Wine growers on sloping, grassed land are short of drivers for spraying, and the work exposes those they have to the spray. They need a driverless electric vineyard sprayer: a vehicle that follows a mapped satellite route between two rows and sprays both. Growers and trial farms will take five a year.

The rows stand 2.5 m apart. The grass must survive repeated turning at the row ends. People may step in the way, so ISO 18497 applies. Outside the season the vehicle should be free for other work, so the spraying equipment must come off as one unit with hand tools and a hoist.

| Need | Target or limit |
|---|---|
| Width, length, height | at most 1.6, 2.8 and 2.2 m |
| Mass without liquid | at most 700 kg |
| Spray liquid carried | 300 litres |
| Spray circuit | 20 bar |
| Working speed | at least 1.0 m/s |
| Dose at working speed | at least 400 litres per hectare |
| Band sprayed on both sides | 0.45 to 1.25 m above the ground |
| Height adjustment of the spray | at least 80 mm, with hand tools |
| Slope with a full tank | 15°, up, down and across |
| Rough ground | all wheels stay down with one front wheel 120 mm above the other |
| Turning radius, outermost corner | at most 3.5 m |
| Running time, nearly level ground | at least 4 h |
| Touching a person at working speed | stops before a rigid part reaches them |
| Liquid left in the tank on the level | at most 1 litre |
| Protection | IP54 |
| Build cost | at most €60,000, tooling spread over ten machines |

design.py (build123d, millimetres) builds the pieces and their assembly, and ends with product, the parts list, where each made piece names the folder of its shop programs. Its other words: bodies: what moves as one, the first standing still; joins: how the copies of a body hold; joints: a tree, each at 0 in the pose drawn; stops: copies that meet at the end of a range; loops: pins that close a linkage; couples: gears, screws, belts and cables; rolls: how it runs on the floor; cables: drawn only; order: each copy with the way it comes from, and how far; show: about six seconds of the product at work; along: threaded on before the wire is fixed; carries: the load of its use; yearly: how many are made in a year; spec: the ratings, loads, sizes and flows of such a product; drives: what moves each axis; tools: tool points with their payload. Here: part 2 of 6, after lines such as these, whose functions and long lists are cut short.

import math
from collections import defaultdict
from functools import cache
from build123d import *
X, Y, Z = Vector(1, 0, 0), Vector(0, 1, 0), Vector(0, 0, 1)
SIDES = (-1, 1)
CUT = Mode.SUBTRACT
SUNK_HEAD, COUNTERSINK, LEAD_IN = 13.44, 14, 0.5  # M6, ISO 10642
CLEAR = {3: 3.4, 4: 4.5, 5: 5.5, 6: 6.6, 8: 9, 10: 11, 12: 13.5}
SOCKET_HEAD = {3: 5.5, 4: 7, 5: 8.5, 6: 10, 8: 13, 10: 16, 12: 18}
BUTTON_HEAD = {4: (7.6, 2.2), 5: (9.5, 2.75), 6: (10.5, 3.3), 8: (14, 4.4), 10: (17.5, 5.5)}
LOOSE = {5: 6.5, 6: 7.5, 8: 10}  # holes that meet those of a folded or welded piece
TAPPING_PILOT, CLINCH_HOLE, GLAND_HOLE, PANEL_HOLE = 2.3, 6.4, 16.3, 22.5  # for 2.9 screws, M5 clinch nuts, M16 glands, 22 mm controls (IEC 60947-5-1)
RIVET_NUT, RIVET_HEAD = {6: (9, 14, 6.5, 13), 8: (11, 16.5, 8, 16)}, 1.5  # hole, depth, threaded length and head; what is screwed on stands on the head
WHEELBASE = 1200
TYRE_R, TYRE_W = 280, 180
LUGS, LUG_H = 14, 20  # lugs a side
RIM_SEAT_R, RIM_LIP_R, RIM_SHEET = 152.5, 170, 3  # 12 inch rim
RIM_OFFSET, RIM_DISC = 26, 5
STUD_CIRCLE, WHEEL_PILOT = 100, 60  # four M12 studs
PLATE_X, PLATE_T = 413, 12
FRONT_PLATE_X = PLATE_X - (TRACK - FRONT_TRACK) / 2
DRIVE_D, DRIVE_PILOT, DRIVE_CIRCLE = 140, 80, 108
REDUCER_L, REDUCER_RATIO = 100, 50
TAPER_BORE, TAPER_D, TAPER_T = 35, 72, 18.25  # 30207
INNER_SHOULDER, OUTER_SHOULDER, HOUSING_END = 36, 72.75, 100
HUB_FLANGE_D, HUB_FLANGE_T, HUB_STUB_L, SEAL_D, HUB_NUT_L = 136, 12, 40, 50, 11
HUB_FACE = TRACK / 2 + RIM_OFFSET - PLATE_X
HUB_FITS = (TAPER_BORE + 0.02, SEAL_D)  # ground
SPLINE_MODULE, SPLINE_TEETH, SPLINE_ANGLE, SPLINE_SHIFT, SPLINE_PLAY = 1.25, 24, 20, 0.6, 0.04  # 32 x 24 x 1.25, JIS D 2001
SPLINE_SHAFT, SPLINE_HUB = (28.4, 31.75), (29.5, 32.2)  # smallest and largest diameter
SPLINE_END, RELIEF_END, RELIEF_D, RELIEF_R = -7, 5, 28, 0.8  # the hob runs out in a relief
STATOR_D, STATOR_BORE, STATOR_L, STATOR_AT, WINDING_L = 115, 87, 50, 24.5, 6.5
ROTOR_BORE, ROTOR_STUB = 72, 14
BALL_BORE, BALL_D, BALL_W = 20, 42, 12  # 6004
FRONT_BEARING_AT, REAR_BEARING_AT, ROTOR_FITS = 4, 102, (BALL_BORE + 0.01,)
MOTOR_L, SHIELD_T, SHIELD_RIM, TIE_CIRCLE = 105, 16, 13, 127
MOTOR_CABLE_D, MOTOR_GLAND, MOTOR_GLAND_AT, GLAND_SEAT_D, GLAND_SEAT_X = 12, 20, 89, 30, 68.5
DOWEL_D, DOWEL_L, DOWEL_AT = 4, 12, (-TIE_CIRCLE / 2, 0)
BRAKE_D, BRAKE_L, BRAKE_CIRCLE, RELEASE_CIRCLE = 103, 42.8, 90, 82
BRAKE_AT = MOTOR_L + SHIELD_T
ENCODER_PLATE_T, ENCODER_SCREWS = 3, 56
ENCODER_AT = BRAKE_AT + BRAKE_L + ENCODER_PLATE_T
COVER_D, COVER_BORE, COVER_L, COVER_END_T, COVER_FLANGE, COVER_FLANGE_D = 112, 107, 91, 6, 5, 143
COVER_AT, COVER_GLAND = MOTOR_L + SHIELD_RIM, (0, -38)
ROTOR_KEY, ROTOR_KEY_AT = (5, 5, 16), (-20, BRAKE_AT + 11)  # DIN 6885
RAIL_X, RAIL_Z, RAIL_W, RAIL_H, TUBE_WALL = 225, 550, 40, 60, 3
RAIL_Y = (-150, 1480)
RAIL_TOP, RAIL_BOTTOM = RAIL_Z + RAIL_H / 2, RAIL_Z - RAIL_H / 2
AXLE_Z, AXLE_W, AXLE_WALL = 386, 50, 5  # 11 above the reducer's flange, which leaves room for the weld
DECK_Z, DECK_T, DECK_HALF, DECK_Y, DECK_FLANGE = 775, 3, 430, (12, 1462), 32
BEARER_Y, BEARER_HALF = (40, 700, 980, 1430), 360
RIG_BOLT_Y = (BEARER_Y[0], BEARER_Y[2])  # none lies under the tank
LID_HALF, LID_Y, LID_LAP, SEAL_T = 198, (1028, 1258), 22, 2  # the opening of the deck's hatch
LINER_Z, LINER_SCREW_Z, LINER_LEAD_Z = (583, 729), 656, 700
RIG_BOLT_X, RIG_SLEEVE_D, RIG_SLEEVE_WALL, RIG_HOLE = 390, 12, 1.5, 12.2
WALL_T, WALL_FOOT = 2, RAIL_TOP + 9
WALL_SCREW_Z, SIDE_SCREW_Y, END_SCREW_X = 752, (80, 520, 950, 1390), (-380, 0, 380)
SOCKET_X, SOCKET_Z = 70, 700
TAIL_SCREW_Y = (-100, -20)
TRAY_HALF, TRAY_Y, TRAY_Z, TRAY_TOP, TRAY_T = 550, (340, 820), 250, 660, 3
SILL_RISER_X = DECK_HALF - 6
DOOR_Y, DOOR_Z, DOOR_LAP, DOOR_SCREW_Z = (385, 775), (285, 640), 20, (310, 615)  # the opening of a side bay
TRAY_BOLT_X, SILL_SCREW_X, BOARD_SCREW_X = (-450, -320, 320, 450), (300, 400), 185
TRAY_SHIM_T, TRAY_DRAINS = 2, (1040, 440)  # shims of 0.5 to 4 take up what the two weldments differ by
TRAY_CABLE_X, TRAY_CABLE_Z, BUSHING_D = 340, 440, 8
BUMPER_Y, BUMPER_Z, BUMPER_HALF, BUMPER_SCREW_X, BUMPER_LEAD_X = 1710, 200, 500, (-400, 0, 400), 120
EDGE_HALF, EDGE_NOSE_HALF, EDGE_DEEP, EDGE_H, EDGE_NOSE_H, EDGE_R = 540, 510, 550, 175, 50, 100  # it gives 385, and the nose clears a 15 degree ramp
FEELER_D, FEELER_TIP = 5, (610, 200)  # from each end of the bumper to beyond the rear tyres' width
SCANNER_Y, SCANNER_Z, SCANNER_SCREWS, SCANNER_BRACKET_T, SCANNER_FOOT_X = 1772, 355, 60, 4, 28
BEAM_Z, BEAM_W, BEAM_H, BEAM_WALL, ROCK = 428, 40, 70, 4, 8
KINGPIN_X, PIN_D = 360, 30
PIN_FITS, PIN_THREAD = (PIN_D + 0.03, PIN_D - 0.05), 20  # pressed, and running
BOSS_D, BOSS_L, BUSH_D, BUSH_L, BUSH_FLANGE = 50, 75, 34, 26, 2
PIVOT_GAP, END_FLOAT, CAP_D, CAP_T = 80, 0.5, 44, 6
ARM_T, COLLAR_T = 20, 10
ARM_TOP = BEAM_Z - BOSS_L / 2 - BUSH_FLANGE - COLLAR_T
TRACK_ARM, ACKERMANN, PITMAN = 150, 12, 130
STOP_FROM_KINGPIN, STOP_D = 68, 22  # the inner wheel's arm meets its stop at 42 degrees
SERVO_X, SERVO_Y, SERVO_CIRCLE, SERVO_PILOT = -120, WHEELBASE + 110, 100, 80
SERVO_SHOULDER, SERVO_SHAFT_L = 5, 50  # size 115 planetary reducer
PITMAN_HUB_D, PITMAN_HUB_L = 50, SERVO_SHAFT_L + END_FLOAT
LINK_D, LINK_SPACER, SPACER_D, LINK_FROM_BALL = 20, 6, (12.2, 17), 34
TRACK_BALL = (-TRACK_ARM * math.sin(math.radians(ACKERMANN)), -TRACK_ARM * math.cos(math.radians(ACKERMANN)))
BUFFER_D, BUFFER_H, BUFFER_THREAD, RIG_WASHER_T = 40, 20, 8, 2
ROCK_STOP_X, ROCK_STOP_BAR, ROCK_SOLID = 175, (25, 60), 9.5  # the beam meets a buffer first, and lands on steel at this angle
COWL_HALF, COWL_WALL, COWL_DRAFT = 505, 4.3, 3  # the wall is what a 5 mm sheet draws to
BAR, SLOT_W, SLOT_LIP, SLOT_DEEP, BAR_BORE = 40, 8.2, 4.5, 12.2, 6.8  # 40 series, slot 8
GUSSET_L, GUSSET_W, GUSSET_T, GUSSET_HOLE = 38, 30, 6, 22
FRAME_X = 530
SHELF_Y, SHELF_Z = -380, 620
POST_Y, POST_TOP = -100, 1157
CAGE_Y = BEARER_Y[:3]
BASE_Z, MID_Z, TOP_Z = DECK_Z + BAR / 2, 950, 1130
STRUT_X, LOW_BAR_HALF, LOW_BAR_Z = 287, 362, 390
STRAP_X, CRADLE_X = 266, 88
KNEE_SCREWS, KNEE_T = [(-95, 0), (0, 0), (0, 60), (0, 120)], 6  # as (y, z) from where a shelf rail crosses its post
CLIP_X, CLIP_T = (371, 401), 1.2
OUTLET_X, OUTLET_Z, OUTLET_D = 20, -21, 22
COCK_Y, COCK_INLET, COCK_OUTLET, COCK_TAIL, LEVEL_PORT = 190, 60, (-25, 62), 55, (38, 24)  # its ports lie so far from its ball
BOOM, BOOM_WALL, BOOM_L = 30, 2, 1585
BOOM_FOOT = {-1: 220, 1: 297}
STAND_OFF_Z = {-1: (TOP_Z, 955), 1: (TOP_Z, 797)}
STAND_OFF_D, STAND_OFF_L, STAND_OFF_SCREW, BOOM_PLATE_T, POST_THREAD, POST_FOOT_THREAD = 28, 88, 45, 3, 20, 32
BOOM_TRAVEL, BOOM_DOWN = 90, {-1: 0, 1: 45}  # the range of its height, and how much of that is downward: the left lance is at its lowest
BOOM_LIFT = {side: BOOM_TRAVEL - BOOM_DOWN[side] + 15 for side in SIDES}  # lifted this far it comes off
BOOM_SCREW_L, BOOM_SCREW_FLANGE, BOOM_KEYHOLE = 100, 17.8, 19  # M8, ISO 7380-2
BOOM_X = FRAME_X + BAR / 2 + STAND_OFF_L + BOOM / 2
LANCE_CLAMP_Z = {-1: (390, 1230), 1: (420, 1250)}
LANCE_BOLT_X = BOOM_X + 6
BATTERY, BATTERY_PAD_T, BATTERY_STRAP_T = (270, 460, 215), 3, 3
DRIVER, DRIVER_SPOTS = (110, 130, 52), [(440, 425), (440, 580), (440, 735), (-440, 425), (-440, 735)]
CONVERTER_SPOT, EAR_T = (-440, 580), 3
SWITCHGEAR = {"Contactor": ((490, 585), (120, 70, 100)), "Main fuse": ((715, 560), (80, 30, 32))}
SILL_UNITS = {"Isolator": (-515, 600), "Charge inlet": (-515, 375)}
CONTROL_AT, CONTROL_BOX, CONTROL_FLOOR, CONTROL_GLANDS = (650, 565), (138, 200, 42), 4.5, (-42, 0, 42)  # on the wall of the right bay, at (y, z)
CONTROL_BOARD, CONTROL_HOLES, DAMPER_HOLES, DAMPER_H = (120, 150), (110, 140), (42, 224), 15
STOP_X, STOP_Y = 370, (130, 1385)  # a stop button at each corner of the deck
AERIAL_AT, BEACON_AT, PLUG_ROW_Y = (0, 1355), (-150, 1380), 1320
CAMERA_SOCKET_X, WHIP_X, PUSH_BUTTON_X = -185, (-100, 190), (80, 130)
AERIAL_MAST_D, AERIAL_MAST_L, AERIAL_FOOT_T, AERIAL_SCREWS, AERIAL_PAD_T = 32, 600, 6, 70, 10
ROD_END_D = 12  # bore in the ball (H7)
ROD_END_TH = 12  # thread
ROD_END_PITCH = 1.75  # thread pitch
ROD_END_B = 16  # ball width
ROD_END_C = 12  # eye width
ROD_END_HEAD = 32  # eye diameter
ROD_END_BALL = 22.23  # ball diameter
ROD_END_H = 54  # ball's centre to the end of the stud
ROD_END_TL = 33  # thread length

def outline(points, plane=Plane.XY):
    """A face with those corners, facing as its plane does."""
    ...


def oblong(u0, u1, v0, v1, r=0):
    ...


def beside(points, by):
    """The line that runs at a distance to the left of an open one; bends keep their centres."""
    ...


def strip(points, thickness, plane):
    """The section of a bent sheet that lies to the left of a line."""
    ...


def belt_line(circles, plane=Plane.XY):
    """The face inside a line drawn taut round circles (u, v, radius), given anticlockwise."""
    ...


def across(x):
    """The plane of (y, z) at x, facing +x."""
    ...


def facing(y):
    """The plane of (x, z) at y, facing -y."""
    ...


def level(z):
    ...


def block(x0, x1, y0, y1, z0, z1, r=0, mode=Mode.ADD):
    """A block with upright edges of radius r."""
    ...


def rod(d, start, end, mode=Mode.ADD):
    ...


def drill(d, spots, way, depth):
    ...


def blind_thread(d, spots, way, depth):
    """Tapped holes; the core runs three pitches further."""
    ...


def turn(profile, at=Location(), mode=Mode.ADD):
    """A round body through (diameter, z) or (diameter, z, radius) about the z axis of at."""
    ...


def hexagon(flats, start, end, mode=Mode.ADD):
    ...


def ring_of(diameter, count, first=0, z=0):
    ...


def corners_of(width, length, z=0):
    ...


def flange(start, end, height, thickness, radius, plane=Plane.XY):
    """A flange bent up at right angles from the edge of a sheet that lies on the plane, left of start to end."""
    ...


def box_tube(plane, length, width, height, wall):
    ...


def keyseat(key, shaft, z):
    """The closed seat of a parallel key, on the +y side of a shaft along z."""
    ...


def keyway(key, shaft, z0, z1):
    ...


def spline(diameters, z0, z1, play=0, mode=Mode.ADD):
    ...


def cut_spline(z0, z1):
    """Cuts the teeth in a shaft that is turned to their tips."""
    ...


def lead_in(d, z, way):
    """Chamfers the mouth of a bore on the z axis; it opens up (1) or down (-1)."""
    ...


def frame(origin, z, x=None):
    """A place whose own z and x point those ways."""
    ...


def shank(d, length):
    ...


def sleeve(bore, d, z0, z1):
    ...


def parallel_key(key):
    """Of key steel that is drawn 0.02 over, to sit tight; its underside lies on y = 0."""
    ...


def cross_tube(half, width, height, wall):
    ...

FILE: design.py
def make_safety_edge():
    """A foam bumper with switch strips in it, on a carrier with tapped inserts; its ends return round the bar, whose face is y = 0, and each bears a sprung feeler."""
    low, end_top = -RAIL_H / 2, RAIL_H / 2 - 4
    top = low + EDGE_H
    with BuildPart() as edge:
        side_view = [(-RAIL_W, low), (0, low), (EDGE_DEEP, top - EDGE_NOSE_H, 20), (EDGE_DEEP, top, 20), (0, top), (0, end_top), (-RAIL_W, end_top)]
        extrude(outline(side_view, across(-EDGE_HALF - 1)), 2 * EDGE_HALF + 2)
        half = [(EDGE_HALF, -RAIL_W - 1, 15), (EDGE_NOSE_HALF, EDGE_DEEP + 1, EDGE_R)]
        extrude(outline([*half, *[(-p[0], *p[1:]) for p in half[::-1]]], level(low)), EDGE_H, mode=Mode.INTERSECT)
        for side in SIDES:
            root, tip = Vector(side * (EDGE_HALF - 16), -RAIL_W / 2, 0), Vector(side * FEELER_TIP[0], FEELER_TIP[1], 0)
            rod(14, root, root + (tip - root).normalized() * 50)
            rod(FEELER_D, root, tip)
        block(-BUMPER_HALF - 2, BUMPER_HALF + 2, -RAIL_W, 0, low, top, mode=CUT)
        drill(6, [(x, 0, 0) for x in BUMPER_SCREW_X], Y, 14)
    return edge.part


SCANNER_FOOT_Z = BUMPER_Z + RAIL_H / 2 + RIVET_HEAD


def make_scanner_bracket():
    """Stands on the bumper bar, and holds the scanner over the part of the foam that doesn't give; it is drawn in its place."""
    t, web = SCANNER_BRACKET_T, BUMPER_Y + RAIL_W / 2 - 1
    line = [(BUMPER_Y - 14, SCANNER_FOOT_Z), (web, SCANNER_FOOT_Z, 2 * t), (web, SCANNER_Z - t, t), (SCANNER_Y + 40, SCANNER_Z - t)]
    with BuildPart() as bracket:
        extrude(strip(line, t, across(-42)), 84)
        drill(CLEAR[6], [(side * SCANNER_FOOT_X, BUMPER_Y, SCANNER_FOOT_Z) for side in SIDES], Z, t)
        drill(CLEAR[5], [Vector(0, SCANNER_Y, SCANNER_Z) + p for p in corners_of(SCANNER_SCREWS, SCANNER_SCREWS)], -Z, t)
    return bracket.part


def make_pivot_plate():
    """The origin is on the pivot's axis."""
    top = RAIL_TOP - 12 - BEAM_Z
    with BuildPart() as plate:
        extrude(belt_line([(0, 0, 38), (65, top - 50, 5), (65, top - 5, 5), (-65, top - 5, 5), (-65, top - 50, 5)]), PLATE_T)
        drill(PIN_D, [(0, 0, 0)], Z, PLATE_T)
    return plate.part


def rock_stop_height():
    """At its middle."""
    angle = math.radians(ROCK_SOLID)
    return round(RAIL_BOTTOM - BEAM_Z - BEAM_H / 2 / math.cos(angle) - ROCK_STOP_X * math.tan(angle), 1)


def make_rock_stop():
    """Hangs under the pivot member, and bears the front's weight when a wheel lifts; its foot is mitred to lie flat on the beam."""
    half, length = ROCK_STOP_BAR[0] / 2, ROCK_STOP_BAR[1]
    high, rise = rock_stop_height(), half * math.tan(math.radians(ROCK_SOLID))
    with BuildPart() as stop:
        extrude(outline([(-half, 0), (-half, -high - rise), (half, rise - high), (half, 0)], facing(length / 2)), length)
    return stop.part


def make_drive_plate():
    """Carries a wheel drive; the origin is on the wheel's axis, and y points up. Two sunk screws hold the reducer until the hub is on."""
    top = AXLE_Z + AXLE_W / 2 + 7 - TYRE_R
    with BuildPart() as plate:
        extrude(belt_line([(0, 0, 78), (70, 96, 10), (24, top - 8, 8), (-24, top - 8, 8), (-70, 96, 10)]), PLATE_T)
        drill(DRIVE_PILOT, [(0, 0, 0)], Z, PLATE_T)
        lead_in(DRIVE_PILOT, 0, -1)
        drill(CLEAR[10], ring_of(DRIVE_CIRCLE, 4, 45), Z, PLATE_T)
        with Locations(ring_of(DRIVE_CIRCLE, 2, 0, PLATE_T)):
            CounterSinkHole(CLEAR[6] / 2, COUNTERSINK / 2, PLATE_T, 90)
    return plate.part


def make_rubber_buffer():
    with BuildPart() as buffer:
        turn([(0, 0), (BUFFER_D, 0), (BUFFER_D, -BUFFER_H), (0, -BUFFER_H)])
        drill(8, [(0, 0, 0)], -Z, BUFFER_THREAD)
    return buffer.part


# ======================================================================== body panels

def hatch_screws():
    half = LID_HALF + LID_LAP / 2
    return [Vector(x, y + side * LID_LAP / 2) for y, side in zip(LID_Y, SIDES) for x in (-half + 30, 0, half - 30)]


def hatch_sheet(thickness):
    block(-LID_HALF - LID_LAP, LID_HALF + LID_LAP, LID_Y[0] - LID_LAP, LID_Y[1] + LID_LAP, 0, thickness, 10)
    drill(LOOSE[5], hatch_screws(), Z, thickness)


def make_deck_hatch():
    """Ahead of the rig, over terminal box, safety controller, computer and router"""
    with BuildPart() as hatch:
        hatch_sheet(DECK_T)
    return hatch.part


def make_hatch_gasket():
    with BuildPart() as gasket:
        hatch_sheet(SEAL_T)
        block(-LID_HALF, LID_HALF, *LID_Y, 0, SEAL_T, 8, CUT)
    return gasket.part


def make_arch_liner():
    """Keeps what the tyres throw out of the room under the deck; drawn in (y, z)"""
    with BuildPart() as liner:
        block(BEARER_Y[0] - RAIL_W / 2, BEARER_Y[-1] + RAIL_W / 2, *LINER_Z, 0, WALL_T, 5)
        drill(LOOSE[6], [(y, LINER_SCREW_Z) for y in BEARER_Y], Z, WALL_T)
        drill(BUSHING_D, [(y, LINER_LEAD_Z) for y in STOP_Y], Z, WALL_T)
    return liner.part


def make_deck():
    """The origin is on the top face, over the rear axle."""
    out = 2 * DECK_T
    x, y0, y1 = DECK_HALF - out, DECK_Y[0] + out, DECK_Y[1] - out
    top = Plane((0, 0, 0), x_dir=-X, z_dir=-Z)
    corners = [(-x, y0), (x, y0), (x, y1), (-x, y1)]
    screw_z = WALL_SCREW_Z - DECK_Z
    with BuildPart() as deck:
        extrude(outline(corners, top), DECK_T)
        for start, end in zip(corners, [*corners[1:], corners[0]]):
            flange(start, end, DECK_FLANGE, DECK_T, DECK_T, top)
        drill(LOOSE[8], [(side * RIG_BOLT_X, y, 0) for side in SIDES for y in (*RIG_BOLT_Y, BEARER_Y[-1])], -Z, DECK_T)
        drill(PANEL_HOLE, [(side * STOP_X, y, 0) for side in SIDES for y in STOP_Y], -Z, DECK_T)
        drill(PANEL_HOLE, [(x, PLUG_ROW_Y, 0) for x in (CAMERA_SOCKET_X, *WHIP_X, *PUSH_BUTTON_X)], -Z, DECK_T)
        drill(PANEL_HOLE, [(*BEACON_AT, 0)], -Z, DECK_T)
        drill(50, [(OUTLET_X, COCK_Y, 0)], -Z, DECK_T)  # the tank's drain
        block(-LID_HALF, LID_HALF, *LID_Y, -DECK_T, 0, 8, CUT)
        drill(CLINCH_HOLE, hatch_screws(), -Z, DECK_T)
        drill(LOOSE[6], [Vector(*AERIAL_AT) + p for p in corners_of(AERIAL_SCREWS, AERIAL_SCREWS)], -Z, DECK_T)
        drill(BUSHING_D, [(*AERIAL_AT, 0)], -Z, DECK_T)
        for side in SIDES:
            drill(CLINCH_HOLE, [(side * DECK_HALF, y, screw_z) for y in SIDE_SCREW_Y], -X * side, DECK_T)
        for y, way in zip(DECK_Y, (Y, -Y)):
            drill(CLINCH_HOLE, [(x, y, screw_z) for x in END_SCREW_X], way, DECK_T)
    return deck.part


def make_side_wall():
    """It clears sill and tyre, so that it comes off sideways."""
    top, sill = DECK_Z - DECK_T, TRAY_TOP + WALL_T + 2
    edge = [(DECK_Y[0], top), (DECK_Y[0], WALL_FOOT), (TRAY_Y[0] - 10, WALL_FOOT, 20), (TRAY_Y[0] - 10, sill, 5), (DECK_Y[1], sill), (DECK_Y[1], top)]
    with BuildPart() as wall:
        extrude(outline(edge), WALL_T)
        drill(LOOSE[5], [(y, WALL_SCREW_Z) for y in SIDE_SCREW_Y], Z, WALL_T)
    return wall.part


def make_rear_wall():
    half = DECK_HALF + WALL_T
    with BuildPart() as wall:
        block(-half, half, WALL_FOOT, DECK_Z - DECK_T, 0, WALL_T, 2)
        drill(LOOSE[5], [(x, WALL_SCREW_Z) for x in END_SCREW_X], Z, WALL_T)
        drill(PANEL_HOLE, [(side * SOCKET_X, SOCKET_Z) for side in SIDES], Z, WALL_T)
    return wall.part


def make_front_wall():
    """Outside the rails it is cut as high as the side walls, clear of the tyres"""
    out, rail, sill = DECK_HALF + WALL_T, RAIL_X + RAIL_W / 2, TRAY_TOP + WALL_T + 2
    half = [(rail, WALL_FOOT, 5), (rail, sill, 20), (out, sill, 2), (out, DECK_Z - DECK_T, 2)]
    with BuildPart() as wall:
        extrude(outline([*half, *[(-p[0], *p[1:]) for p in half[::-1]]]), WALL_T)
        drill(LOOSE[5], [(x, WALL_SCREW_Z) for x in END_SCREW_X], Z, WALL_T)
    return wall.part


def make_tail_plate():
    with BuildPart() as plate:
        block(5 - COWL_HALF, COWL_HALF - 5, RAIL_Y[0], DECK_Y[0] + 4, 0, WALL_T, 6)
        drill(LOOSE[6], [(side * RAIL_X, y) for side in SIDES for y in TAIL_SCREW_Y], Z, WALL_T)
    return plate.part


def tray_beam_y():
    inset = RAIL_W / 2 + RIVET_HEAD + TRAY_SHIM_T
    return TRAY_Y[0] + inset, TRAY_Y[1] - inset


def bay_wall(side, spot):
    """A place at (y, z) on a sill's riser, facing the door; its own x points forward in the left bay, and down in the right."""
    return frame((side * (SILL_RISER_X + WALL_T), *spot), X * side, Y if side < 0 else -Z)


def ear_spots(size):
    """The holes of an electronic unit's two ears."""
    return [Vector(side * (size[0] / 2 + 7), 0, 0) for side in SIDES]


def switchgear_studs():
    return [(bay_wall(-1, spot) * Pos(p)).position for spot, size in SWITCHGEAR.values() for p in ear_spots(size)]


def damper_spots():
    return [(bay_wall(1, CONTROL_AT) * Pos(p)).position for p in corners_of(*DAMPER_HOLES)]


def sill(side):
    """Roofs a side bay of the tray, in two steps; it is drawn in its place."""
    foot = RAIL_BOTTOM + RIVET_HEAD
    line = [(RAIL_X + RAIL_W / 2 + 6, foot), (SILL_RISER_X + WALL_T, foot, 2 * WALL_T), (SILL_RISER_X + WALL_T, TRAY_TOP, WALL_T), (TRAY_HALF + TRAY_T, TRAY_TOP)]
    section = Plane((0, sum(TRAY_Y) / 2, 0), x_dir=X * side, z_dir=Y * -side)
    with BuildPart() as cover:
        extrude(strip(line, WALL_T, section), (TRAY_Y[1] - TRAY_Y[0]) / 2 + TRAY_T, both=True)
        drill(LOOSE[6], [(side * x, y, foot) for x in SILL_SCREW_X for y in tray_beam_y()], Z, WALL_T)
        if side < 0:
            drill(5, switchgear_studs(), X, WALL_T)
            drill(PANEL_HOLE, [(*p, TRAY_TOP) for p in SILL_UNITS.values()], Z, WALL_T)
        else:
            drill(CLEAR[4], damper_spots(), -X, WALL_T)
    return cover.part


def make_left_sill():
    return sill(-1)


def make_right_sill():
    return sill(1)


def tray_section():
    top, r = TRAY_TOP - TRAY_Z, 2 * TRAY_T
    return [(-TRAY_HALF, top), (-TRAY_HALF, 0, r), (TRAY_HALF, 0, r), (TRAY_HALF, top)]


def driver_studs():
    return [Vector(*spot) + p for spot in (*DRIVER_SPOTS, CONVERTER_SPOT) for p in ear_spots(DRIVER)]


def battery_screws():
    return [(side * (BATTERY[0] + 32), sum(TRAY_Y) / 2) for side in SIDES]


def door_screws():
    return [(y + side * DOOR_LAP / 2, z) for y, side in zip(DOOR_Y, SIDES) for z in DOOR_SCREW_Z]


def make_tray():
    """Holds the batteries and the motor drivers; its upright sides are the pale side panels, each with the opening of a door."""
    with BuildPart() as tray:
        extrude(strip(tray_section(), TRAY_T, facing(TRAY_Y[1])), TRAY_Y[1] - TRAY_Y[0])
        drill(5, driver_studs(), Z, TRAY_T)
        drill(CLEAR[8], battery_screws(), Z, TRAY_T)
        drill(12, [p + Y * sum(TRAY_Y) / 2 for p in corners_of(*TRAY_DRAINS)], Z, TRAY_T)
        for side in SIDES:
            extrude(outline(oblong(*DOOR_Y, *(z - TRAY_Z for z in DOOR_Z), 15), across(side * TRAY_HALF)), -side * TRAY_T, mode=CUT)
            drill(CLINCH_HOLE, [(side * TRAY_HALF, y, z - TRAY_Z) for y, z in door_screws()], -X * side, TRAY_T)
    return tray.part


def door_sheet(thickness):
    block(DOOR_Y[0] - DOOR_LAP, DOOR_Y[1] + DOOR_LAP, DOOR_Z[0] - DOOR_LAP, TRAY_TOP - 1, 0, thickness, 10)
    drill(LOOSE[5], door_screws(), Z, thickness)


def make_bay_door():
    with BuildPart() as door:
        door_sheet(WALL_T)
    return door.part


def make_door_gasket():
    with BuildPart() as gasket:
        door_sheet(SEAL_T)
        block(*DOOR_Y, *DOOR_Z, 0, SEAL_T, 15, CUT)
    return gasket.part


def make_tray_shim():
    """Hangs on a bolt between the tray's end and its rivet nut"""
    with BuildPart() as shim:
        block(-12, 12, -14, 17, 0, TRAY_SHIM_T, 2)
        block(-4.2, 4.2, -20, 4, 0, TRAY_SHIM_T, 4.2, CUT)
    return shim.part


def make_tray_end():
    ear, top = SILL_RISER_X + WALL_T + 1, TRAY_TOP - TRAY_Z
    half = [(TRAY_HALF + TRAY_T, -TRAY_T, 6), (TRAY_HALF + TRAY_T, top, 2), (ear, top, 3), (ear, RAIL_BOTTOM - 2 - TRAY_Z, 1.5)]
    with BuildPart() as end:
        extrude(outline([*half, *[(-p[0], *p[1:]) for p in half[::-1]]]), TRAY_T)
        drill(LOOSE[8], [(x, RAIL_BOTTOM - RAIL_W / 2 - TRAY_Z) for x in TRAY_BOLT_X], Z, TRAY_T)
        drill(50, [(side * TRAY_CABLE_X, TRAY_CABLE_Z - TRAY_Z) for side in SIDES], Z, TRAY_T)
    return end.part


# ======================================================================== wheel and drive; z points outward, y up

def make_tyre():
    """Its middle plane is z = 0; the lugs' points meet the ground first when it turns about -z."""
    base, half = TYRE_R - LUG_H, TYRE_W / 2
    side = [(2 * RIM_SEAT_R, half - 7), (2 * RIM_LIP_R + 2, half - 7), (2 * RIM_LIP_R + 60, half + 1, 80), (2 * base - 14, half - 9, 22), (2 * base, 25, 200)]
    inner = [(2 * base - 24, 25, 180), (2 * base - 36, half - 19, 14), (2 * RIM_LIP_R + 56, half - 8, 70), (2 * RIM_SEAT_R, half - 20)]
    both = lambda points: [*points, *[(p[0], -p[1], *p[2:]) for p in points[::-1]]]
    shoulder = [(base - 32, half - 14), (base - 10, half - 3), (TYRE_R - 12, half - 3), (TYRE_R + 2, half - 30)]
    with BuildPart() as lug:
        extrude(outline([(88, -14), (104, -4), (48, 48), (13, half), (-13, half), (26, 38)], facing(TYRE_R + 5)), 70)
        extrude(outline(both(shoulder), across(-120)), 240, mode=Mode.INTERSECT)
        turn([(2 * base - 62, -half), (2 * TYRE_R, -half), (2 * TYRE_R, half), (2 * base - 62, half)], mode=Mode.INTERSECT)
    with BuildPart() as tyre:
        turn(both(side))
        add([Rot(0, 0, 360 * k / LUGS) * lug.part for k in range(LUGS)])
        add([Rot(0, 0, 360 * (k + 0.5) / LUGS) * mirror(lug.part, Plane.XY, mode=Mode.PRIVATE) for k in range(LUGS)])
        turn(both(inner[::-1]), mode=CUT)
    return tyre.part


def make_rim():
    """The face that bears on the hub is z = 0."""
    half, well = TYRE_W / 2 - 7, RIM_SEAT_R - 12
    line = [(RIM_LIP_R, half + 6), (RIM_LIP_R - 5, half), (RIM_SEAT_R, half), (RIM_SEAT_R, half - 28), (well, half - 42)]
    line = [(r, z - RIM_OFFSET) for r, z in (*line, *[(r, -z) for r, z in line[::-1]])]
    with BuildPart() as rim:
        turn([(2 * r, z) for r, z in (*line, *beside(line, -RIM_SHEET)[::-1])])
        turn([(WHEEL_PILOT + 0.2, 0), (160, 0), (200, 12), (2 * well - 2, -6), (2 * well - 2, RIM_DISC - 6), (200, 12 + RIM_DISC), (158, RIM_DISC), (WHEEL_PILOT + 0.2, RIM_DISC)])
        drill(CLEAR[12], ring_of(STUD_CIRCLE, 4), Z, RIM_DISC)
        drill(30, ring_of(228, 8, 22.5, -10), Z, 40)
    return rim.part


def make_wheel_stud():
    with BuildPart() as stud:
        turn([(0, -4), (18, -4), (18, 0), (12.55, 0), (12.55, HUB_FLANGE_T - 1), (12, HUB_FLANGE_T), (12, 35), (10.5, 36), (0, 36)])
    return stud.part


def make_wheel_nut():
    with BuildPart() as nut:
        rod(24, (0, 0, 0), (0, 0, 3))
        hexagon(19, (0, 0, 3), (0, 0, 15))
        drill(12, [(0, 0, 0)], Z, 15)
    return nut.part


def hub_profile():
    """From the stub's end to the pilot's."""
    seat, back, nut = HUB_FITS[0], HUB_FACE - HUB_FLANGE_T, INNER_SHOULDER - TAPER_T
    tip = SPLINE_SHAFT[1]
    return [(tip - 2, -HUB_STUB_L), (tip, 1 - HUB_STUB_L), (tip, RELIEF_END), (TAPER_BORE, RELIEF_END + 1.5), (TAPER_BORE, nut + 2), (seat, nut + 3),
            (seat, OUTER_SHOULDER + TAPER_T), (SEAL_D - 2, OUTER_SHOULDER + TAPER_T), (SEAL_D, OUTER_SHOULDER + TAPER_T + 2), (SEAL_D, back), (HUB_FLANGE_D - 1, back), (HUB_FLANGE_D, back + 0.5),
            (HUB_FLANGE_D, HUB_FACE - 0.5), (HUB_FLANGE_D - 1, HUB_FACE), (WHEEL_PILOT, HUB_FACE), (WHEEL_PILOT, HUB_FACE + 8), (WHEEL_PILOT - 2, HUB_FACE + 9)]


def hob_relief():
    over = TAPER_BORE + 1
    return [(over, SPLINE_END - (over - RELIEF_D) / 2), (RELIEF_D, SPLINE_END, RELIEF_R), (RELIEF_D, RELIEF_END, RELIEF_R), (over, RELIEF_END)]


def solid_round(profile):
    turn([(0, profile[0][1]), *profile, (0, profile[-1][1])])


def make_hub_shaft():
    with BuildPart() as hub:
        solid_round(hub_profile())
        drill(12.5, ring_of(STUD_CIRCLE, 4, 0, HUB_FACE), -Z, HUB_FLANGE_T)
        drill(18, ring_of(DRIVE_CIRCLE, 4, 45, HUB_FACE), -Z, HUB_FLANGE_T)  # way for the driver to the housing's screws
        turn(hob_relief(), mode=CUT)
        cut_spline(-HUB_STUB_L, SPLINE_END)
    return hub.part


def housing_profile():
    """Outside and bore, each from the pilot's end to the seal's."""
    start, flange_top = PLATE_T / 2, 2 * PLATE_T
    outside = [(DRIVE_PILOT - 1, start), (DRIVE_PILOT - 0.04, start + 0.5), (DRIVE_PILOT - 0.04, PLATE_T), (HUB_FLANGE_D - 1, PLATE_T), (HUB_FLANGE_D, PLATE_T + 0.5),
               (HUB_FLANGE_D, flange_top - 0.5), (HUB_FLANGE_D - 1, flange_top), (88, flange_top), (88, HOUSING_END - 1), (86, HOUSING_END)]
    seat = TAPER_D - 0.04
    bore = [(TAPER_D + 1, start), (seat, start + 0.5), (seat, INNER_SHOULDER), (64, INNER_SHOULDER), (64, OUTER_SHOULDER), (seat, OUTER_SHOULDER), (seat, HOUSING_END - 1), (TAPER_D + 1, HOUSING_END)]
    return outside, bore


def hollow_round(profiles):
    turn([*profiles[0], *profiles[1][::-1]])


def make_bearing_housing():
    with BuildPart() as housing:
        hollow_round(housing_profile())
        drill(CLEAR[10], ring_of(DRIVE_CIRCLE, 4, 45, PLATE_T), Z, PLATE_T)
    return housing.part


def make_taper_cup():
    """Its back lies on z = 0."""
    with BuildPart() as cup:
        turn([(58, 0), (TAPER_D - 3, 0), (TAPER_D, 1.5), (TAPER_D, 15), (65.4, 15)])
    return cup.part


def make_taper_cone():
    """The inner ring with its rollers as one band."""
    with BuildPart() as cone:
        turn([(TAPER_BORE, 1.25), (44, 1.25), (44, 3), (59, 2.2), (65, 14.4), (53, 15.4), (53, TAPER_T), (TAPER_BORE + 3, TAPER_T), (TAPER_BORE, TAPER_T - 1.5)])
    return cone.part


def make_hub_seal():
    with BuildPart() as seal:
        turn([(TAPER_D, 0), (TAPER_D, 8), (56, 8), (SEAL_D, 3), (SEAL_D, 2), (54, 2), (58, 6), (68, 6), (68, 0)])
    return seal.part


def make_hub_nut():
    """Its nylon ring locks it wherever it is set, by a slotted socket from the housing's mouth."""
    with BuildPart() as nut:
        turn([(TAPER_BORE, 0), (43, 0), (45, 3), (50, 4), (50, HUB_NUT_L), (TAPER_BORE, HUB_NUT_L)])
        with PolarLocations(25, 4):
            Box(4, 5, 4 * HUB_NUT_L, mode=CUT)
    return nut.part


def make_rotor_key():
    return parallel_key(ROTOR_KEY)


def make_reducer_case():
    with BuildPart() as case:
        turn([(50.2, 4), (DRIVE_PILOT - 2, 4), (DRIVE_PILOT - 0.04, 3), (DRIVE_PILOT - 0.04, 0), (DRIVE_D, 0), (DRIVE_D, -22), (DRIVE_D - 10, -24), (DRIVE_D - 10, -76), (DRIVE_D, -78), (DRIVE_D, -REDUCER_L),
              (DRIVE_PILOT, -REDUCER_L), (DRIVE_PILOT, 4 - REDUCER_L), (30.2, 4 - REDUCER_L), (30.2, -56), (110.2, -56), (110.2, -26), (50.2, -26)])
        drill(10, ring_of(DRIVE_CIRCLE, 4, 45), -Z, 20)
        drill(6, ring_of(DRIVE_CIRCLE, 2), -Z, 12)
        drill(6, ring_of(TIE_CIRCLE, 4, 45, -REDUCER_L), Z, 14)
    return case.part


def make_reducer_output():
    with BuildPart() as carrier:
        turn([(SPLINE_HUB[1] + 2, 3), (50, 3), (50, -26.1), (110, -26.1), (110, -46), (0, -46), (0, SPLINE_END - 1), (SPLINE_HUB[1], SPLINE_END - 1), (SPLINE_HUB[1], 2)])
        spline(SPLINE_HUB, -HUB_STUB_L - 2, SPLINE_END, SPLINE_PLAY, CUT)
    return carrier.part


def make_reducer_input():
    with BuildPart() as sun:
        turn([(0, -46.5), (40, -46.5), (40, -55.9), (30, -55.9), (30, 4.5 - REDUCER_L), (ROTOR_STUB, 4.5 - REDUCER_L), (ROTOR_STUB, -66), (0, -66)])
        keyway(ROTOR_KEY, ROTOR_STUB, -REDUCER_L, -66)
    return sun.part


# The motor's own z runs inward from the reducer.

def motor_housing_profile():
    seat = FRONT_BEARING_AT + BALL_W
    outside = [(DRIVE_PILOT - 1, -3), (DRIVE_PILOT - 0.04, -2.5), (DRIVE_PILOT - 0.04, 0), (DRIVE_D - 1, 0), (DRIVE_D, 0.5), (DRIVE_D, MOTOR_L - 0.5), (DRIVE_D - 1, MOTOR_L)]
    bore = [(37, -3), (37, FRONT_BEARING_AT), (BALL_D, FRONT_BEARING_AT), (BALL_D, seat - 0.5), (BALL_D + 1, seat), (STATOR_D - 3.5, seat), (STATOR_D - 3.5, STATOR_AT),
            (STATOR_D + 0.05, STATOR_AT), (STATOR_D + 0.05, MOTOR_L - 0.5), (STATOR_D + 1, MOTOR_L)]
    return outside, bore


def make_motor_housing():
    with BuildPart() as housing:
        hollow_round(motor_housing_profile())
        drill(CLEAR[6], ring_of(TIE_CIRCLE, 4, 45), Z, MOTOR_L)
        blind_thread(5, ring_of(TIE_CIRCLE, 2, 90, MOTOR_L), -Z, 14)
        drill(DOWEL_D, [(*DOWEL_AT, MOTOR_L)], -Z, DOWEL_L / 2 + 2)
        drill(GLAND_SEAT_D, [(GLAND_SEAT_X, 0, MOTOR_GLAND_AT)], X, 2)  # a flat seat for the gland's seal
        drill(MOTOR_GLAND, [(GLAND_SEAT_X, 0, MOTOR_GLAND_AT)], -X, 20)
    return housing.part

def rotor_shaft_profile():
    seat, rotor, stub = ROTOR_FITS[0], STATOR_AT - 2, ROTOR_STUB - 0.02
    front, end = FRONT_BEARING_AT + BALL_W, ENCODER_AT + 17
    return [(ROTOR_STUB - 1, -32), (stub, -31.5), (stub, 1), (BALL_BORE - 1, 1), (seat, 1.5), (seat, front), (26, front), (26, rotor - 3), (ROTOR_BORE + 4, rotor - 3), (ROTOR_BORE + 4, rotor),
            (ROTOR_BORE - 0.03, rotor), (ROTOR_BORE - 0.03, rotor + STATOR_L + 3), (ROTOR_BORE - 2, rotor + STATOR_L + 4), (26, rotor + STATOR_L + 4), (26, REAR_BEARING_AT), (seat, REAR_BEARING_AT),
            (seat, BRAKE_AT - 3.5), (BALL_BORE - 1, BRAKE_AT - 3), (stub, BRAKE_AT - 3), (stub, end - 0.5), (ROTOR_STUB - 1, end)]


def make_rotor_shaft():
    with BuildPart() as shaft:
        solid_round(rotor_shaft_profile())
        for z in ROTOR_KEY_AT:
            keyseat(ROTOR_KEY, ROTOR_STUB, z)
    return shaft.part


def shield_profile():
    floor = REAR_BEARING_AT + BALL_W + 0.2
    outside = [(STATOR_D - 1, REAR_BEARING_AT), (STATOR_D, REAR_BEARING_AT + 0.5), (STATOR_D, MOTOR_L), (DRIVE_D - 1, MOTOR_L), (DRIVE_D, MOTOR_L + 0.5), (DRIVE_D, COVER_AT - 0.5), (DRIVE_D - 1, COVER_AT),
               (COVER_BORE - 0.1, COVER_AT), (COVER_BORE - 0.1, BRAKE_AT - 0.5), (COVER_BORE - 1, BRAKE_AT)]
    return outside, [(BALL_D + 1, REAR_BEARING_AT), (BALL_D, REAR_BEARING_AT + 0.5), (BALL_D, floor), (37, floor), (37, BRAKE_AT)]


def make_end_shield():
    """Steel, since the brake's disc rubs on it. A dowel clocks it, and with it the encoder."""
    with BuildPart() as shield:
        hollow_round(shield_profile())
        drill(CLEAR[6], ring_of(TIE_CIRCLE, 4, 45, MOTOR_L), Z, SHIELD_RIM)
        drill(CLEAR[5], ring_of(TIE_CIRCLE, 2, 90, MOTOR_L), Z, SHIELD_RIM)
        drill(4, ring_of(TIE_CIRCLE, 4, 22.5, MOTOR_L), Z, SHIELD_RIM)
        drill(DOWEL_D + 0.1, [(*DOWEL_AT, MOTOR_L)], Z, SHIELD_RIM)
        drill(5, ring_of(BRAKE_CIRCLE, 3, 90, REAR_BEARING_AT), Z, BRAKE_AT - REAR_BEARING_AT)
    return shield.part


def cover_profile():
    end, rim = COVER_AT + COVER_L, COVER_AT + COVER_FLANGE
    outside = [(COVER_FLANGE_D - 1, COVER_AT), (COVER_FLANGE_D, COVER_AT + 0.5), (COVER_FLANGE_D, rim - 0.5), (COVER_FLANGE_D - 1, rim), (COVER_D, rim), (COVER_D, end - 2), (COVER_D - 4, end)]
    return outside, [(COVER_BORE + 1, COVER_AT), (COVER_BORE, COVER_AT + 0.5), (COVER_BORE, end - COVER_END_T), (0, end - COVER_END_T), (0, end)]


def make_brake_cover():
    """It has screws of its own, and comes off over those of the motor. Two plugs in its end lead to the brake's release screws."""
    end = COVER_AT + COVER_L
    with BuildPart() as cover:
        hollow_round(cover_profile())
        drill(11, [*ring_of(TIE_CIRCLE, 4, 45, COVER_AT), *ring_of(TIE_CIRCLE, 2, 90, COVER_AT)], Z, COVER_FLANGE)
        drill(CLEAR[4], ring_of(TIE_CIRCLE, 4, 22.5, COVER_AT), Z, COVER_FLANGE)
        drill(16, [(*COVER_GLAND, end), *ring_of(RELEASE_CIRCLE, 2, 0, end)], -Z, COVER_END_T)
    return cover.part


def make_release_plug():
    """A blind plug with a seal and a finger grip."""
    with BuildPart() as plug:
        turn([(0, -6), (15, -6), (16, -5.5), (16, 0), (20, 0), (20, 3), (0, 3)])
        block(-9, 9, -2, 2, 3, 13, 1.5)
    return plug.part


def make_stator_stack():
    with BuildPart() as stack:
        add(sleeve(STATOR_BORE, STATOR_D, 0, STATOR_L))
        with PolarLocations(STATOR_BORE / 2, 24):
            Box(2.4, 1.2, 2 * STATOR_L, mode=CUT)
    return stack.part


def make_stator_windings():
    with BuildPart() as windings:
        for z, way in ((0, -1), (STATOR_L, 1)):
            turn([(STATOR_BORE + 2.6, z), (STATOR_D - 5.6, z), (STATOR_D - 5.6, z + way * WINDING_L, 3), (STATOR_BORE + 2.6, z + way * WINDING_L, 3)])
    return windings.part


def make_rotor_ring():
    return sleeve(ROTOR_BORE, STATOR_BORE - 1.2, -2, STATOR_L + 2)


def make_ball_bearing_inner():
    return sleeve(BALL_BORE, 27, 0, BALL_W)


def make_ball_bearing_outer():
    return sleeve(27.1, BALL_D, 0, BALL_W)


def make_brake_body():
    """Coil body, armature and spacer sleeves; two captive screws in its back draw the armature off, to free a dead vehicle."""
    with BuildPart() as body:
        turn([(31, 7.1), (BRAKE_D - 1, 7.1), (BRAKE_D - 1, 13), (BRAKE_D, 13), (BRAKE_D, BRAKE_L - 1), (BRAKE_D - 2, BRAKE_L), (31, BRAKE_L)])
        for spot in ring_of(BRAKE_CIRCLE, 3, 90):
            rod(9, spot, spot + Z * 8)
        drill(5.3, ring_of(BRAKE_CIRCLE, 3, 90), Z, BRAKE_L)
        for spot in ring_of(RELEASE_CIRCLE, 2, 0, BRAKE_L):
            rod(SOCKET_HEAD[5], spot, spot + Z * 7)
            hexagon(4, spot + Z * 7, spot + Z * 4, CUT)
    return body.part


def make_brake_disc():
    with BuildPart() as disc:
        turn([(ROTOR_STUB, 0.05), (79, 0.05), (79, 7.05), (30, 7.05), (30, 20), (ROTOR_STUB, 20)])
        keyway(ROTOR_KEY, ROTOR_STUB, 0, 20)
    return disc.part


def make_encoder_plate():
    with BuildPart() as plate:
        extrude(belt_line([(p.X, p.Y, 7.5) for p in ring_of(BRAKE_CIRCLE, 3, 90)]), ENCODER_PLATE_T)
        drill(CLEAR[5], ring_of(BRAKE_CIRCLE, 3, 90), Z, ENCODER_PLATE_T)
        drill(3, ring_of(ENCODER_SCREWS, 2), Z, ENCODER_PLATE_T)
        drill(22, [(0, 0, 0)], Z, ENCODER_PLATE_T)
    return plate.part


def make_encoder_body():
    """Its closed back covers the shaft's end."""
    with BuildPart() as body:
        turn([(20.2, 0), (44, 0), (44, 18), (40, 20), (0, 20), (0, 18), (20.2, 18)])
        extrude(outline(oblong(-32, 32, -5, 5, 4)), 3)
        drill(20.2, [(0, 0, 0)], Z, 3)
        drill(CLEAR[3], ring_of(ENCODER_SCREWS, 2), Z, 3)
    return body.part


def make_encoder_hub():
    return sleeve(ROTOR_STUB, 20, 0.5, 17)


# ======================================================================== front beam and steering

def make_front_beam():
    """Its ends are coped to the kingpin bosses."""
    with BuildPart() as beam:
        add(cross_tube(KINGPIN_X - 16, BEAM_W, BEAM_H, BEAM_WALL))
        drill(BOSS_D, [(side * KINGPIN_X, 0, BEAM_H / 2) for side in SIDES], -Z, BEAM_H)
        drill(BOSS_D, [(0, -BEAM_W / 2, 0)], Y, BEAM_W)
        drill(STOP_D, [(side * (KINGPIN_X - STOP_FROM_KINGPIN), 0, BEAM_H / 2) for side in SIDES], -Z, BEAM_H)
    return beam.part


def boss_profile(bore=BUSH_D):
    half = BOSS_L / 2
    return ([(BOSS_D - 1, -half), (BOSS_D, 0.5 - half), (BOSS_D, half - 0.5), (BOSS_D - 1, half)],
            [(BUSH_D + 1, -half), (bore, (BUSH_D + 1 - bore) / 2 - half), (bore, half - (BUSH_D + 1 - bore) / 2), (BUSH_D + 1, half)])


def make_beam_boss():
    with BuildPart() as boss:
        hollow_round(boss_profile())
    return boss.part


def make_pivot_bush():
    """Sold oversize for an H7 seat; the flange's underside lies on z = 0."""
    with BuildPart() as bush:
        turn([(PIN_D, BUSH_FLANGE), (42, BUSH_FLANGE), (42, 0), (BUSH_D + 0.06, 0), (BUSH_D + 0.06, BUSH_FLANGE - BUSH_L), (PIN_D, BUSH_FLANGE - BUSH_L)])
    return bush.part


def pin_profile(pressed, length):
    """A pin that is tight over the first stretch under its head; head and cap keep it in."""
    tight, free = PIN_FITS
    return [(37, -4), (38, -3.5), (38, 0), (tight, 0), (tight, pressed - 1), (free, pressed), (free, length - 1), (PIN_D - 2, length)]


KINGPIN = (ARM_T + COLLAR_T, ARM_T + COLLAR_T + BOSS_L + 2 * BUSH_FLANGE + END_FLOAT)
PIVOT_PIN = (PLATE_T, PIVOT_GAP + 2 * PLATE_T + END_FLOAT)


def headed_pin(pressed, length):
    with BuildPart() as pin:
        solid_round(pin_profile(pressed, length))
        blind_thread(10, [(0, 0, length)], -Z, PIN_THREAD)
    return pin.part


def make_kingpin():
    return headed_pin(*KINGPIN)


def make_pivot_pin():
    return headed_pin(*PIVOT_PIN)


def make_pin_cap():
    return sleeve(CLEAR[10], CAP_D, 0, CAP_T)


def make_steering_stop():
    """Goes through the beam, and is welded to both its flanges."""
    with BuildPart() as stop:
        rod(STOP_D, (0, 0, 0), (0, 0, BEAM_Z + BEAM_H / 2 + 4 - ARM_TOP + ARM_T))
    return stop.part


def make_knuckle_arm():
    """The right one lies as drawn, with the kingpin at the origin; the left one is turned over."""
    edge = FRONT_PLATE_X - KINGPIN_X
    with BuildPart() as arm:
        extrude(belt_line([(*TRACK_BALL, 18), (edge - 4, -72, 4), (edge - 4, 72, 4), (0, PITMAN, 18), (-10, 0, 25)]), ARM_T)
        drill(PIN_D, [(0, 0, 0)], Z, ARM_T)
        drill(12, [TRACK_BALL, (0, PITMAN)], Z, ARM_T)
    return arm.part


def make_knuckle_collar():
    """Lengthens the kingpin's seat, and is the face on which the beam's bush turns."""
    return sleeve(PIN_D, BOSS_D, 0, COLLAR_T)


def make_servo_bracket():
    back = WHEELBASE + BEAM_W / 2 - SERVO_Y
    with BuildPart() as bracket:
        extrude(belt_line([(-86, back + 4, 4), (40, back + 4, 4), (0, 0, 68)]), PLATE_T)
        drill(SERVO_PILOT, [(0, 0, 0)], Z, PLATE_T)
        lead_in(SERVO_PILOT, PLATE_T, 1)
        drill(CLEAR[10], ring_of(SERVO_CIRCLE, 4, 45), Z, PLATE_T)
    return bracket.part


def make_servo_case():
    """Reducer, motor, brake and encoder; the flange lies on z = 0 and the shaft points down."""
    with BuildPart() as case:
        turn([(40.2, -4), (SERVO_PILOT - 2, -4), (SERVO_PILOT - 0.04, -3), (SERVO_PILOT - 0.04, 0), (115, 0), (115, 96), (100, 104), (0, 104), (0, 40), (60.2, 40), (60.2, 20), (40.2, 20)])
        block(-40, 40, -40, 40, 104, 215, 10)
        rod(72, (0, 0, 215), (0, 0, 245))
        rod(20, (40, 0, 190), (52, 0, 190))
        drill(10, ring_of(SERVO_CIRCLE, 4, 45), Z, 16)
    return case.part


def make_servo_output():
    shoulder, end, tip = -SERVO_SHOULDER, -SERVO_SHOULDER - SERVO_SHAFT_L, SPLINE_SHAFT[1]
    with BuildPart() as shaft:
        turn([(0, end), (tip - 2, end), (tip, end + 1), (tip, shoulder), (40, shoulder), (40, 20.1), (60, 20.1), (60, 39.9), (0, 39.9)])
        cut_spline(end, shoulder)
        drill(10, [(0, 0, end)], Z, 22)
    return shaft.part


def make_pitman_arm():
    with BuildPart() as arm:
        extrude(belt_line([(0, 0, 42), (0, PITMAN, 18)]), ARM_T)
        drill(PITMAN_HUB_D + 0.2, [(0, 0, 0)], Z, ARM_T)
        drill(12, [(0, PITMAN)], Z, ARM_T)
    return arm.part


def make_pitman_hub():
    """Takes the whole length of the servo's spline, and is clamped to its shoulder."""
    with BuildPart() as hub:
        rod(PITMAN_HUB_D, (0, 0, 0), (0, 0, PITMAN_HUB_L))
        spline(SPLINE_HUB, 0, PITMAN_HUB_L, SPLINE_PLAY, CUT)
        turn([(0, PITMAN_HUB_L), (SPLINE_HUB[0] + 4, PITMAN_HUB_L), (SPLINE_HUB[0] - 2, PITMAN_HUB_L - 3), (0, PITMAN_HUB_L - 3)], mode=CUT)
    return hub.part


LINK_Z = ARM_TOP + LINK_SPACER + ROD_END_B / 2
DRAG_BALLS = (Vector(SERVO_X, SERVO_Y + PITMAN, LINK_Z), Vector(KINGPIN_X, WHEELBASE + PITMAN, LINK_Z))
TIE_BALLS = tuple(Vector(side * (KINGPIN_X + TRACK_BALL[0]), WHEELBASE + TRACK_BALL[1], LINK_Z) for side in (1, -1))


def link_rod(balls):
    length = (balls[1] - balls[0]).length - 2 * LINK_FROM_BALL
    with BuildPart() as link:
        rod(LINK_D, (0, 0, 0), (0, 0, length))
        blind_thread(12, [(0, 0, 0)], Z, 26)
        blind_thread(12, [(0, 0, length)], -Z, 26)
    return link.part


def make_drag_link():
    return link_rod(DRAG_BALLS)


def make_tie_rod():
    return link_rod(TIE_BALLS)


def make_link_spacer():
    return sleeve(*SPACER_D, 0, LINK_SPACER)


def make_rod_end_body():
    with BuildPart() as body:
        with Locations(Location((0, 0, 0), (90, 0, 0))):
            Cylinder(ROD_END_HEAD / 2, ROD_END_C)
        fillet(body.edges().filter_by(GeomType.CIRCLE), ROD_END_C * 0.15)
        with BuildSketch(Plane.XZ):  # half of the neck and stud, turned about z
            with BuildLine():
                Polyline((0, -ROD_END_BALL / 4 - ROD_END_HEAD / 4), (ROD_END_TH * 0.58, -ROD_END_BALL / 4 - ROD_END_HEAD / 4), (ROD_END_TH * 0.56, -ROD_END_HEAD / 2 - ROD_END_PITCH), (ROD_END_TH / 2, ROD_END_TL - ROD_END_H), (ROD_END_TH / 2, ROD_END_PITCH - ROD_END_H), (ROD_END_TH / 2 - ROD_END_PITCH * 0.7, -ROD_END_H), (0, -ROD_END_H), close=True)
            make_face()
        revolve(axis=Axis.Z)
        with Locations(Location((0, ROD_END_C / 2, 0), (90, 0, 0)), Location((0, -ROD_END_C / 2, 0), (90, 0, 0))):
            Cylinder(ROD_END_BALL * 0.35 + ROD_END_HEAD * 0.15, ROD_END_C * 0.1, mode=Mode.SUBTRACT)  # the race lies a little below the eye's faces
        Sphere(ROD_END_BALL / 2 + 0.03, mode=Mode.SUBTRACT)
    return body.part


def make_rod_end_ball():
    with BuildPart() as ball:
        Sphere(ROD_END_BALL / 2)
        Box(ROD_END_BALL, ROD_END_B, ROD_END_BALL, mode=Mode.INTERSECT)
        with Locations(Location((0, 0, 0), (90, 0, 0))):
            Cylinder(ROD_END_D / 2, ROD_END_B, mode=Mode.SUBTRACT)
    return ball.part


# ======================================================================== rig frame

def bar_section():
    """Outline and corner voids of the 40 x 40 profile."""
    half, mouth = BAR / 2, SLOT_W / 2
    slot = [(mouth, half), (mouth, half - SLOT_LIP), (10, half - SLOT_LIP), (10, half - 6.8), (4.6, half - SLOT_DEEP)]
    side = [(half, half - 1.5), (half - 1.5, half), *slot, *[(-u, v) for u, v in slot[::-1]]]
    turned = lambda points, k: [(round(p.X, 2), round(p.Y, 2)) for p in (Vector(*q).rotate(Axis.Z, 90 * k) for q in points)]
    return [p for k in range(4) for p in turned(side, k)], [turned([(12, 12), (17.5, 12), (17.5, 17.5), (12, 17.5)], k) for k in range(4)]


BAR_LENGTH = {
    "Cross rail": 2 * FRAME_X - BAR, "Base rail": 2 * FRAME_X - BAR, "Shelf rail": POST_Y - SHELF_Y + BAR, "Rear post": POST_TOP - SHELF_Z - BAR / 2,
    "Cage post": TOP_Z - BASE_Z, "Middle post": TOP_Z - BAR / 2 - TRAY_TOP - WALL_T,
    "Top side rail": CAGE_Y[2] - POST_Y, "Link rail": CAGE_Y[0] - POST_Y - BAR, "Valve post": TOP_Z - MID_Z - BAR,
    "Shelf strut": SHELF_Z - LOW_BAR_Z - BAR, "Lower bar": 2 * LOW_BAR_HALF, "Cradle rail": CAGE_Y[2] - CAGE_Y[0] - BAR, "Outrigger": FRAME_X - STRAP_X - BAR}


def frame_bar(name):
    """A length of profile along z, about its middle."""
    start, (edge, voids) = level(-BAR_LENGTH[name] / 2), bar_section()
    with BuildPart() as bar:
        extrude(outline(edge, start), BAR_LENGTH[name])
        for void in voids:
            extrude(outline(void, start), BAR_LENGTH[name], mode=CUT)
        drill(BAR_BORE, [start.origin], Z, BAR_LENGTH[name])
    return bar.part


def make_base_rail():
    with BuildPart() as rail:
        add(frame_bar("Base rail"))
        drill(RIG_HOLE, [(BAR / 2, 0, side * RIG_BOLT_X) for side in SIDES], -X, BAR)
    return rail.part


def make_rear_post():
    half = BAR_LENGTH["Rear post"] / 2
    with BuildPart() as post:
        add(frame_bar("Rear post"))
        drill(8, [(0, 0, half)], -Z, POST_THREAD)
        drill(8, [(0, 0, -half)], Z, POST_FOOT_THREAD)
    return post.part


def make_shelf_rail():
    """A screw through it hangs it from the core of its post"""
    with BuildPart() as rail:
        add(frame_bar("Shelf rail"))
        drill(CLEAR[8], [(BAR / 2, 0, (POST_Y - SHELF_Y) / 2)], -X, BAR)
    return rail.part


def make_shelf_plate():
    """Takes the shelf's moment into the post, across the slots of both; drawn in (y, z)"""
    half, (back, _), (_, up) = BAR / 2 - 1, KNEE_SCREWS[0], KNEE_SCREWS[-1]
    with BuildPart() as plate:
        extrude(outline([(back - 15, -half, 3), (half, -half, 3), (half, up + 15, 3), (-half, up + 15, 3), (-half, half, 25), (back - 15, half, 3)]), KNEE_T)
        drill(CLEAR[8], KNEE_SCREWS, Z, KNEE_T)
    return plate.part


def make_cable_clip():
    """Lies on the top rail; the cable runs along x, ahead of its screw."""
    with BuildPart() as clip:
        extrude(strip([(-8, 0), (9, 0, CLIP_T + 0.3), (9, 9.5, 4), (18.5, 9.5, 4), (18.5, 2)], CLIP_T, across(-7)), 14)
        drill(8.4, [(0, 0, 0)], Z, CLIP_T)
    return clip.part


def make_gusset():
    """Its corner is the origin, and its legs run along x and y."""
    with BuildPart() as gusset:
        web = [(GUSSET_L, 0), (GUSSET_L, GUSSET_T), (GUSSET_L - 8, GUSSET_T + 3), (GUSSET_L - 11, GUSSET_T + 11)]
        extrude(outline([(0, 0), *web, *[p[::-1] for p in web[::-1]]], level(-GUSSET_W / 2)), GUSSET_W)
        block(GUSSET_T, GUSSET_L, GUSSET_T, GUSSET_L, 3 - GUSSET_W / 2, GUSSET_W / 2 - 3, mode=CUT)
        drill(CLEAR[8], [(GUSSET_HOLE, 0, 0)], Y, GUSSET_T)
        drill(CLEAR[8], [(0, GUSSET_HOLE, 0)], X, GUSSET_T)
    return gusset.part


def make_slot_nut():
    """The profile's face is z = 0, and the slot runs along x."""
    side = [(3.9, 1.2), (3.9, 0), (6.75, 0), (6.75, -4), (4.35, -6.4)]
    with BuildPart() as nut:
        extrude(outline([(u * k, v - SLOT_LIP) for k in SIDES for u, v in side[::k]], across(-11)), 22)
        drill(8, [(0, 0, 0)], -Z, SLOT_DEEP)
    return nut.part


def make_end_cap():
    with BuildPart() as cap:
        block(-BAR / 2, BAR / 2, -BAR / 2, BAR / 2, 0, 3, 2)
        turn([(0, -10), (BAR_BORE - 1, -10), (BAR_BORE + 0.5, -6), (BAR_BORE, -6), (BAR_BORE + 0.5, -2), (BAR_BORE, -2), (BAR_BORE, 0), (0, 0)])  # ribbed pin
    return cap.part


def make_rig_sleeve():
    """Keeps the bolt from crushing the profile's slots"""
    return sleeve(RIG_SLEEVE_D - 2 * RIG_SLEEVE_WALL, RIG_SLEEVE_D, -BAR, 0)


def make_rig_washer():
    return sleeve(8.4, 24, 0, RIG_WASHER_T)


# ======================================================================== booms and mast

def boom_slot(low, high):
    half = CLEAR[8] / 2
    return oblong(-half, half, low - half, high + half, half)


def boom(side):
    """It stands on z = 0, and its own -x faces the frame. It hangs on two screws by keyholes; the outer slots let the key in."""
    with BuildPart() as tube:
        box_tube(Plane.XY, BOOM_L, BOOM, BOOM, BOOM_WALL)
        stand_offs = [z - BOOM_FOOT[side] for z in STAND_OFF_Z[side]]
        for z in stand_offs:
            top = z + BOOM_DOWN[side]
            extrude(outline(boom_slot(z - BOOM_LIFT[side], top), across(-BOOM / 2)), BOOM_WALL, mode=CUT)
            extrude(outline(boom_slot(top - BOOM_TRAVEL, top), across(BOOM / 2)), -BOOM_WALL, mode=CUT)
        drill(BOOM_KEYHOLE, [(-BOOM / 2, 0, z - BOOM_LIFT[side]) for z in stand_offs], X, BOOM_WALL)
        drill(CLEAR[5], [(LANCE_BOLT_X - BOOM_X, -BOOM / 2, z - BOOM_FOOT[side]) for z in LANCE_CLAMP_Z[side]], Y, BOOM)
    return tube.part


def make_left_boom():
    return boom(-1)


def make_right_boom():
    return boom(1)


def make_boom_screw():
    """Its flange bridges the slot in the boom's thin wall."""
    head, high = BUTTON_HEAD[8]
    with BuildPart() as screw:
        turn([*shank(8, BOOM_SCREW_L), (BOOM_SCREW_FLANGE, 0), (BOOM_SCREW_FLANGE, 1.5), (head, 1.5), (0.8 * head, 0.7 * high), (0.5 * head, high), (0, high)])
        hexagon(5, (0, 0, high), (0, 0, 0.4 * high), CUT)
    return screw.part


def stand_off_profile():
    collar = STAND_OFF_L - 30
    return [(STAND_OFF_D - 1, 0), (STAND_OFF_D, 0.5), (STAND_OFF_D, collar), (33, collar + 2), (33, STAND_OFF_L - 1.5), (BOOM, STAND_OFF_L)]


def make_stand_off():
    with BuildPart() as spacer:
        solid_round(stand_off_profile())
        drill(CLEAR[8], [(0, 0, 0)], Z, STAND_OFF_L)
        drill(5, [(0, -STAND_OFF_D / 2, STAND_OFF_SCREW)], Y, STAND_OFF_D / 2)
    return spacer.part
